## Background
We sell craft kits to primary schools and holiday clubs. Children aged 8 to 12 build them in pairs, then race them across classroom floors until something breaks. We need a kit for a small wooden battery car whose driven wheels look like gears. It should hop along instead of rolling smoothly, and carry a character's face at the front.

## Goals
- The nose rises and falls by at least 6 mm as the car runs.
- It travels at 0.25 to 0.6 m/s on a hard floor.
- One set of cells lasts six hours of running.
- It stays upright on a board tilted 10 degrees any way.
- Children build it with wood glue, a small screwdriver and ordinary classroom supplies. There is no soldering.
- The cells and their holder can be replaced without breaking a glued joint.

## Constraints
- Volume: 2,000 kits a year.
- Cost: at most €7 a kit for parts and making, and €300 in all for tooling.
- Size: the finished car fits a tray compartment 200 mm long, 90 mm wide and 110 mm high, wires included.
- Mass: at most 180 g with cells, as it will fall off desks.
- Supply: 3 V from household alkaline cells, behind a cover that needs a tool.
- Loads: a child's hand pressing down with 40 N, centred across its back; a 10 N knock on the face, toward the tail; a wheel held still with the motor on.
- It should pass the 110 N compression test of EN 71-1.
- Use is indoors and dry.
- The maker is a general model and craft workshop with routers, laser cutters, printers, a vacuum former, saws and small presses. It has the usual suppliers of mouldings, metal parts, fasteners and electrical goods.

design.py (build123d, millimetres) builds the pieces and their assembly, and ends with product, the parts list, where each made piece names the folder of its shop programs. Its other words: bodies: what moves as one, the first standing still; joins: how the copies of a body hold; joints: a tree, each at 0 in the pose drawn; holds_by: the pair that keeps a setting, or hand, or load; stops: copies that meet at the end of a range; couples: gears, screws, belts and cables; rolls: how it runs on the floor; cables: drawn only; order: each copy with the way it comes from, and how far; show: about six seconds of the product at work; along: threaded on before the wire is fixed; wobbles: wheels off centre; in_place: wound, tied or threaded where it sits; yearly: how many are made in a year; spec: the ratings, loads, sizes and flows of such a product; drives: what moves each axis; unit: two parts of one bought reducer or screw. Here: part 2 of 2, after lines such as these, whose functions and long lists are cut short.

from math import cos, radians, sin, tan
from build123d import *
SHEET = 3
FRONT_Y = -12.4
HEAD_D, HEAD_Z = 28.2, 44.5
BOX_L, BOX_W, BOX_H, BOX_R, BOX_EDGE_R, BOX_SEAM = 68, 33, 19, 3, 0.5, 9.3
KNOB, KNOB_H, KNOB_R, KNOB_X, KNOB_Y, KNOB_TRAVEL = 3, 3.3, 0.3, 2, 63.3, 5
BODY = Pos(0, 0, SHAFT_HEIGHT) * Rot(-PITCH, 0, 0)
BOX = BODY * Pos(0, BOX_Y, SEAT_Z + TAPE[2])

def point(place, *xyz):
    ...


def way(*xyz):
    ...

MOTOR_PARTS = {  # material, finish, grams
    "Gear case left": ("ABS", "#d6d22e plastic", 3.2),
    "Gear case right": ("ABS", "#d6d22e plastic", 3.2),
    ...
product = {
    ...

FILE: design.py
    "order": [
        {"put": ["Side plate-2"]},
        {"put": ["Upper deck-1", "Lower deck-1"], "from": [-1, 0, 0], "travel": 10},
        {"put": [f"{name}-{k + 1}" for name in MOTOR_PARTS for k in range(2 if name in ("Case screw", "Motor magnet", "Motor brush") else 1)],
         "from": [-1, 0, 0], "travel": 40},
        # The kit comes with the socket's leads soldered to the motor, the plug crimped on the box's and the fuse soldered in the box
        {"put": ["Socket housing-1", "Socket pin-1", "Socket pin-2"], "from": [-1, 0, 0], "travel": 40},
        {"put": ["Cable tie-1"], "in_place": "tied"},
        {"put": ["Side plate-1"], "from": [-1, 0, 0], "travel": 15},
        {"put": ["Chest plate-1"], "from": way(0, -1, 0), "travel": 12},
        *[step for k, x in ((1, -1), (2, 1)) for step in (
            {"group": f"axle half {k}", "steps": [{"put": [f"Axle strip-{k}"]}, {"put": [f"Rear wheel-{k}"], "from": [x, 0, 0], "travel": 15}]},
            {"put": [f"@axle half {k}"], "from": [x, 0, 0], "travel": 85})],
        # Spacer and wheel go on while their glue is wet, so that the flats line up their bores.
        *[step for k, x in ((1, -1), (2, 1)) for step in (
            {"group": f"drive wheel {k}", "steps": [{"put": [f"Front wheel-{k}"]}, {"put": [f"Wheel spacer-{k}"], "from": [-x, 0, 0], "travel": 10}]},
            *[{"put": [piece], "from": [x, 0, 0], "travel": 15} for piece in (f"@drive wheel {k}", f"Hub cap-{k}", f"Hub screw-{k}")])],
        {"group": "battery", "steps": [
            {"put": ["Battery tray-1", "Link contact-1", "Plus contact-1", "Minus contact-1", "Cell spring-1", "Cell spring-2", "Switch body-1", "Switch knob-1"]},
            {"put": ["Fuse-1"], "from": way(0, 0, -1), "travel": 20},
            {"put": ["Cell-1", "Cell-2"], "from": way(0, 0, -1), "travel": 20},
            {"put": ["Battery cover-1"], "from": way(0, 0, -1), "travel": 15},
            {"put": ["Cover screw-1"], "from": way(0, 0, -1), "travel": 12}]},
        {"put": ["Foam tape-1"], "from": way(0, 0, 1), "travel": 15},
        {"put": ["@battery"], "from": way(0, 0, 1), "travel": 30},
        {"put": ["Plug housing-1", "Plug contact-1", "Plug contact-2"], "from": way(0, 1, 0), "travel": 15},
    ],
    "show": [{"move": {"switch": KNOB_TRAVEL}, "seconds": 0.6}, {"move": {"drive": 720}, "seconds": 4.8, "steady": True}, {"move": {"switch": 0}, "seconds": 0.6}],
    "spec": {
        "grams": 150,
        "volts": 3,
        # A stalled motor, a child's hand on the box, and a knock on the head
        "loads": [{"joint": "drive", "newton_metres": 0.078},
                  {"on": "Battery tray-1", "newtons": 40, "way": [0, 0, -1], "at": point(BOX, 0, BOX_L / 2, BOX_H)},
                  {"on": "Chest plate-1", "newtons": 10, "way": [0, 1, 0], "at": point(BODY, 0, FRONT_Y - SHEET, HEAD_Z)}],
    },
}
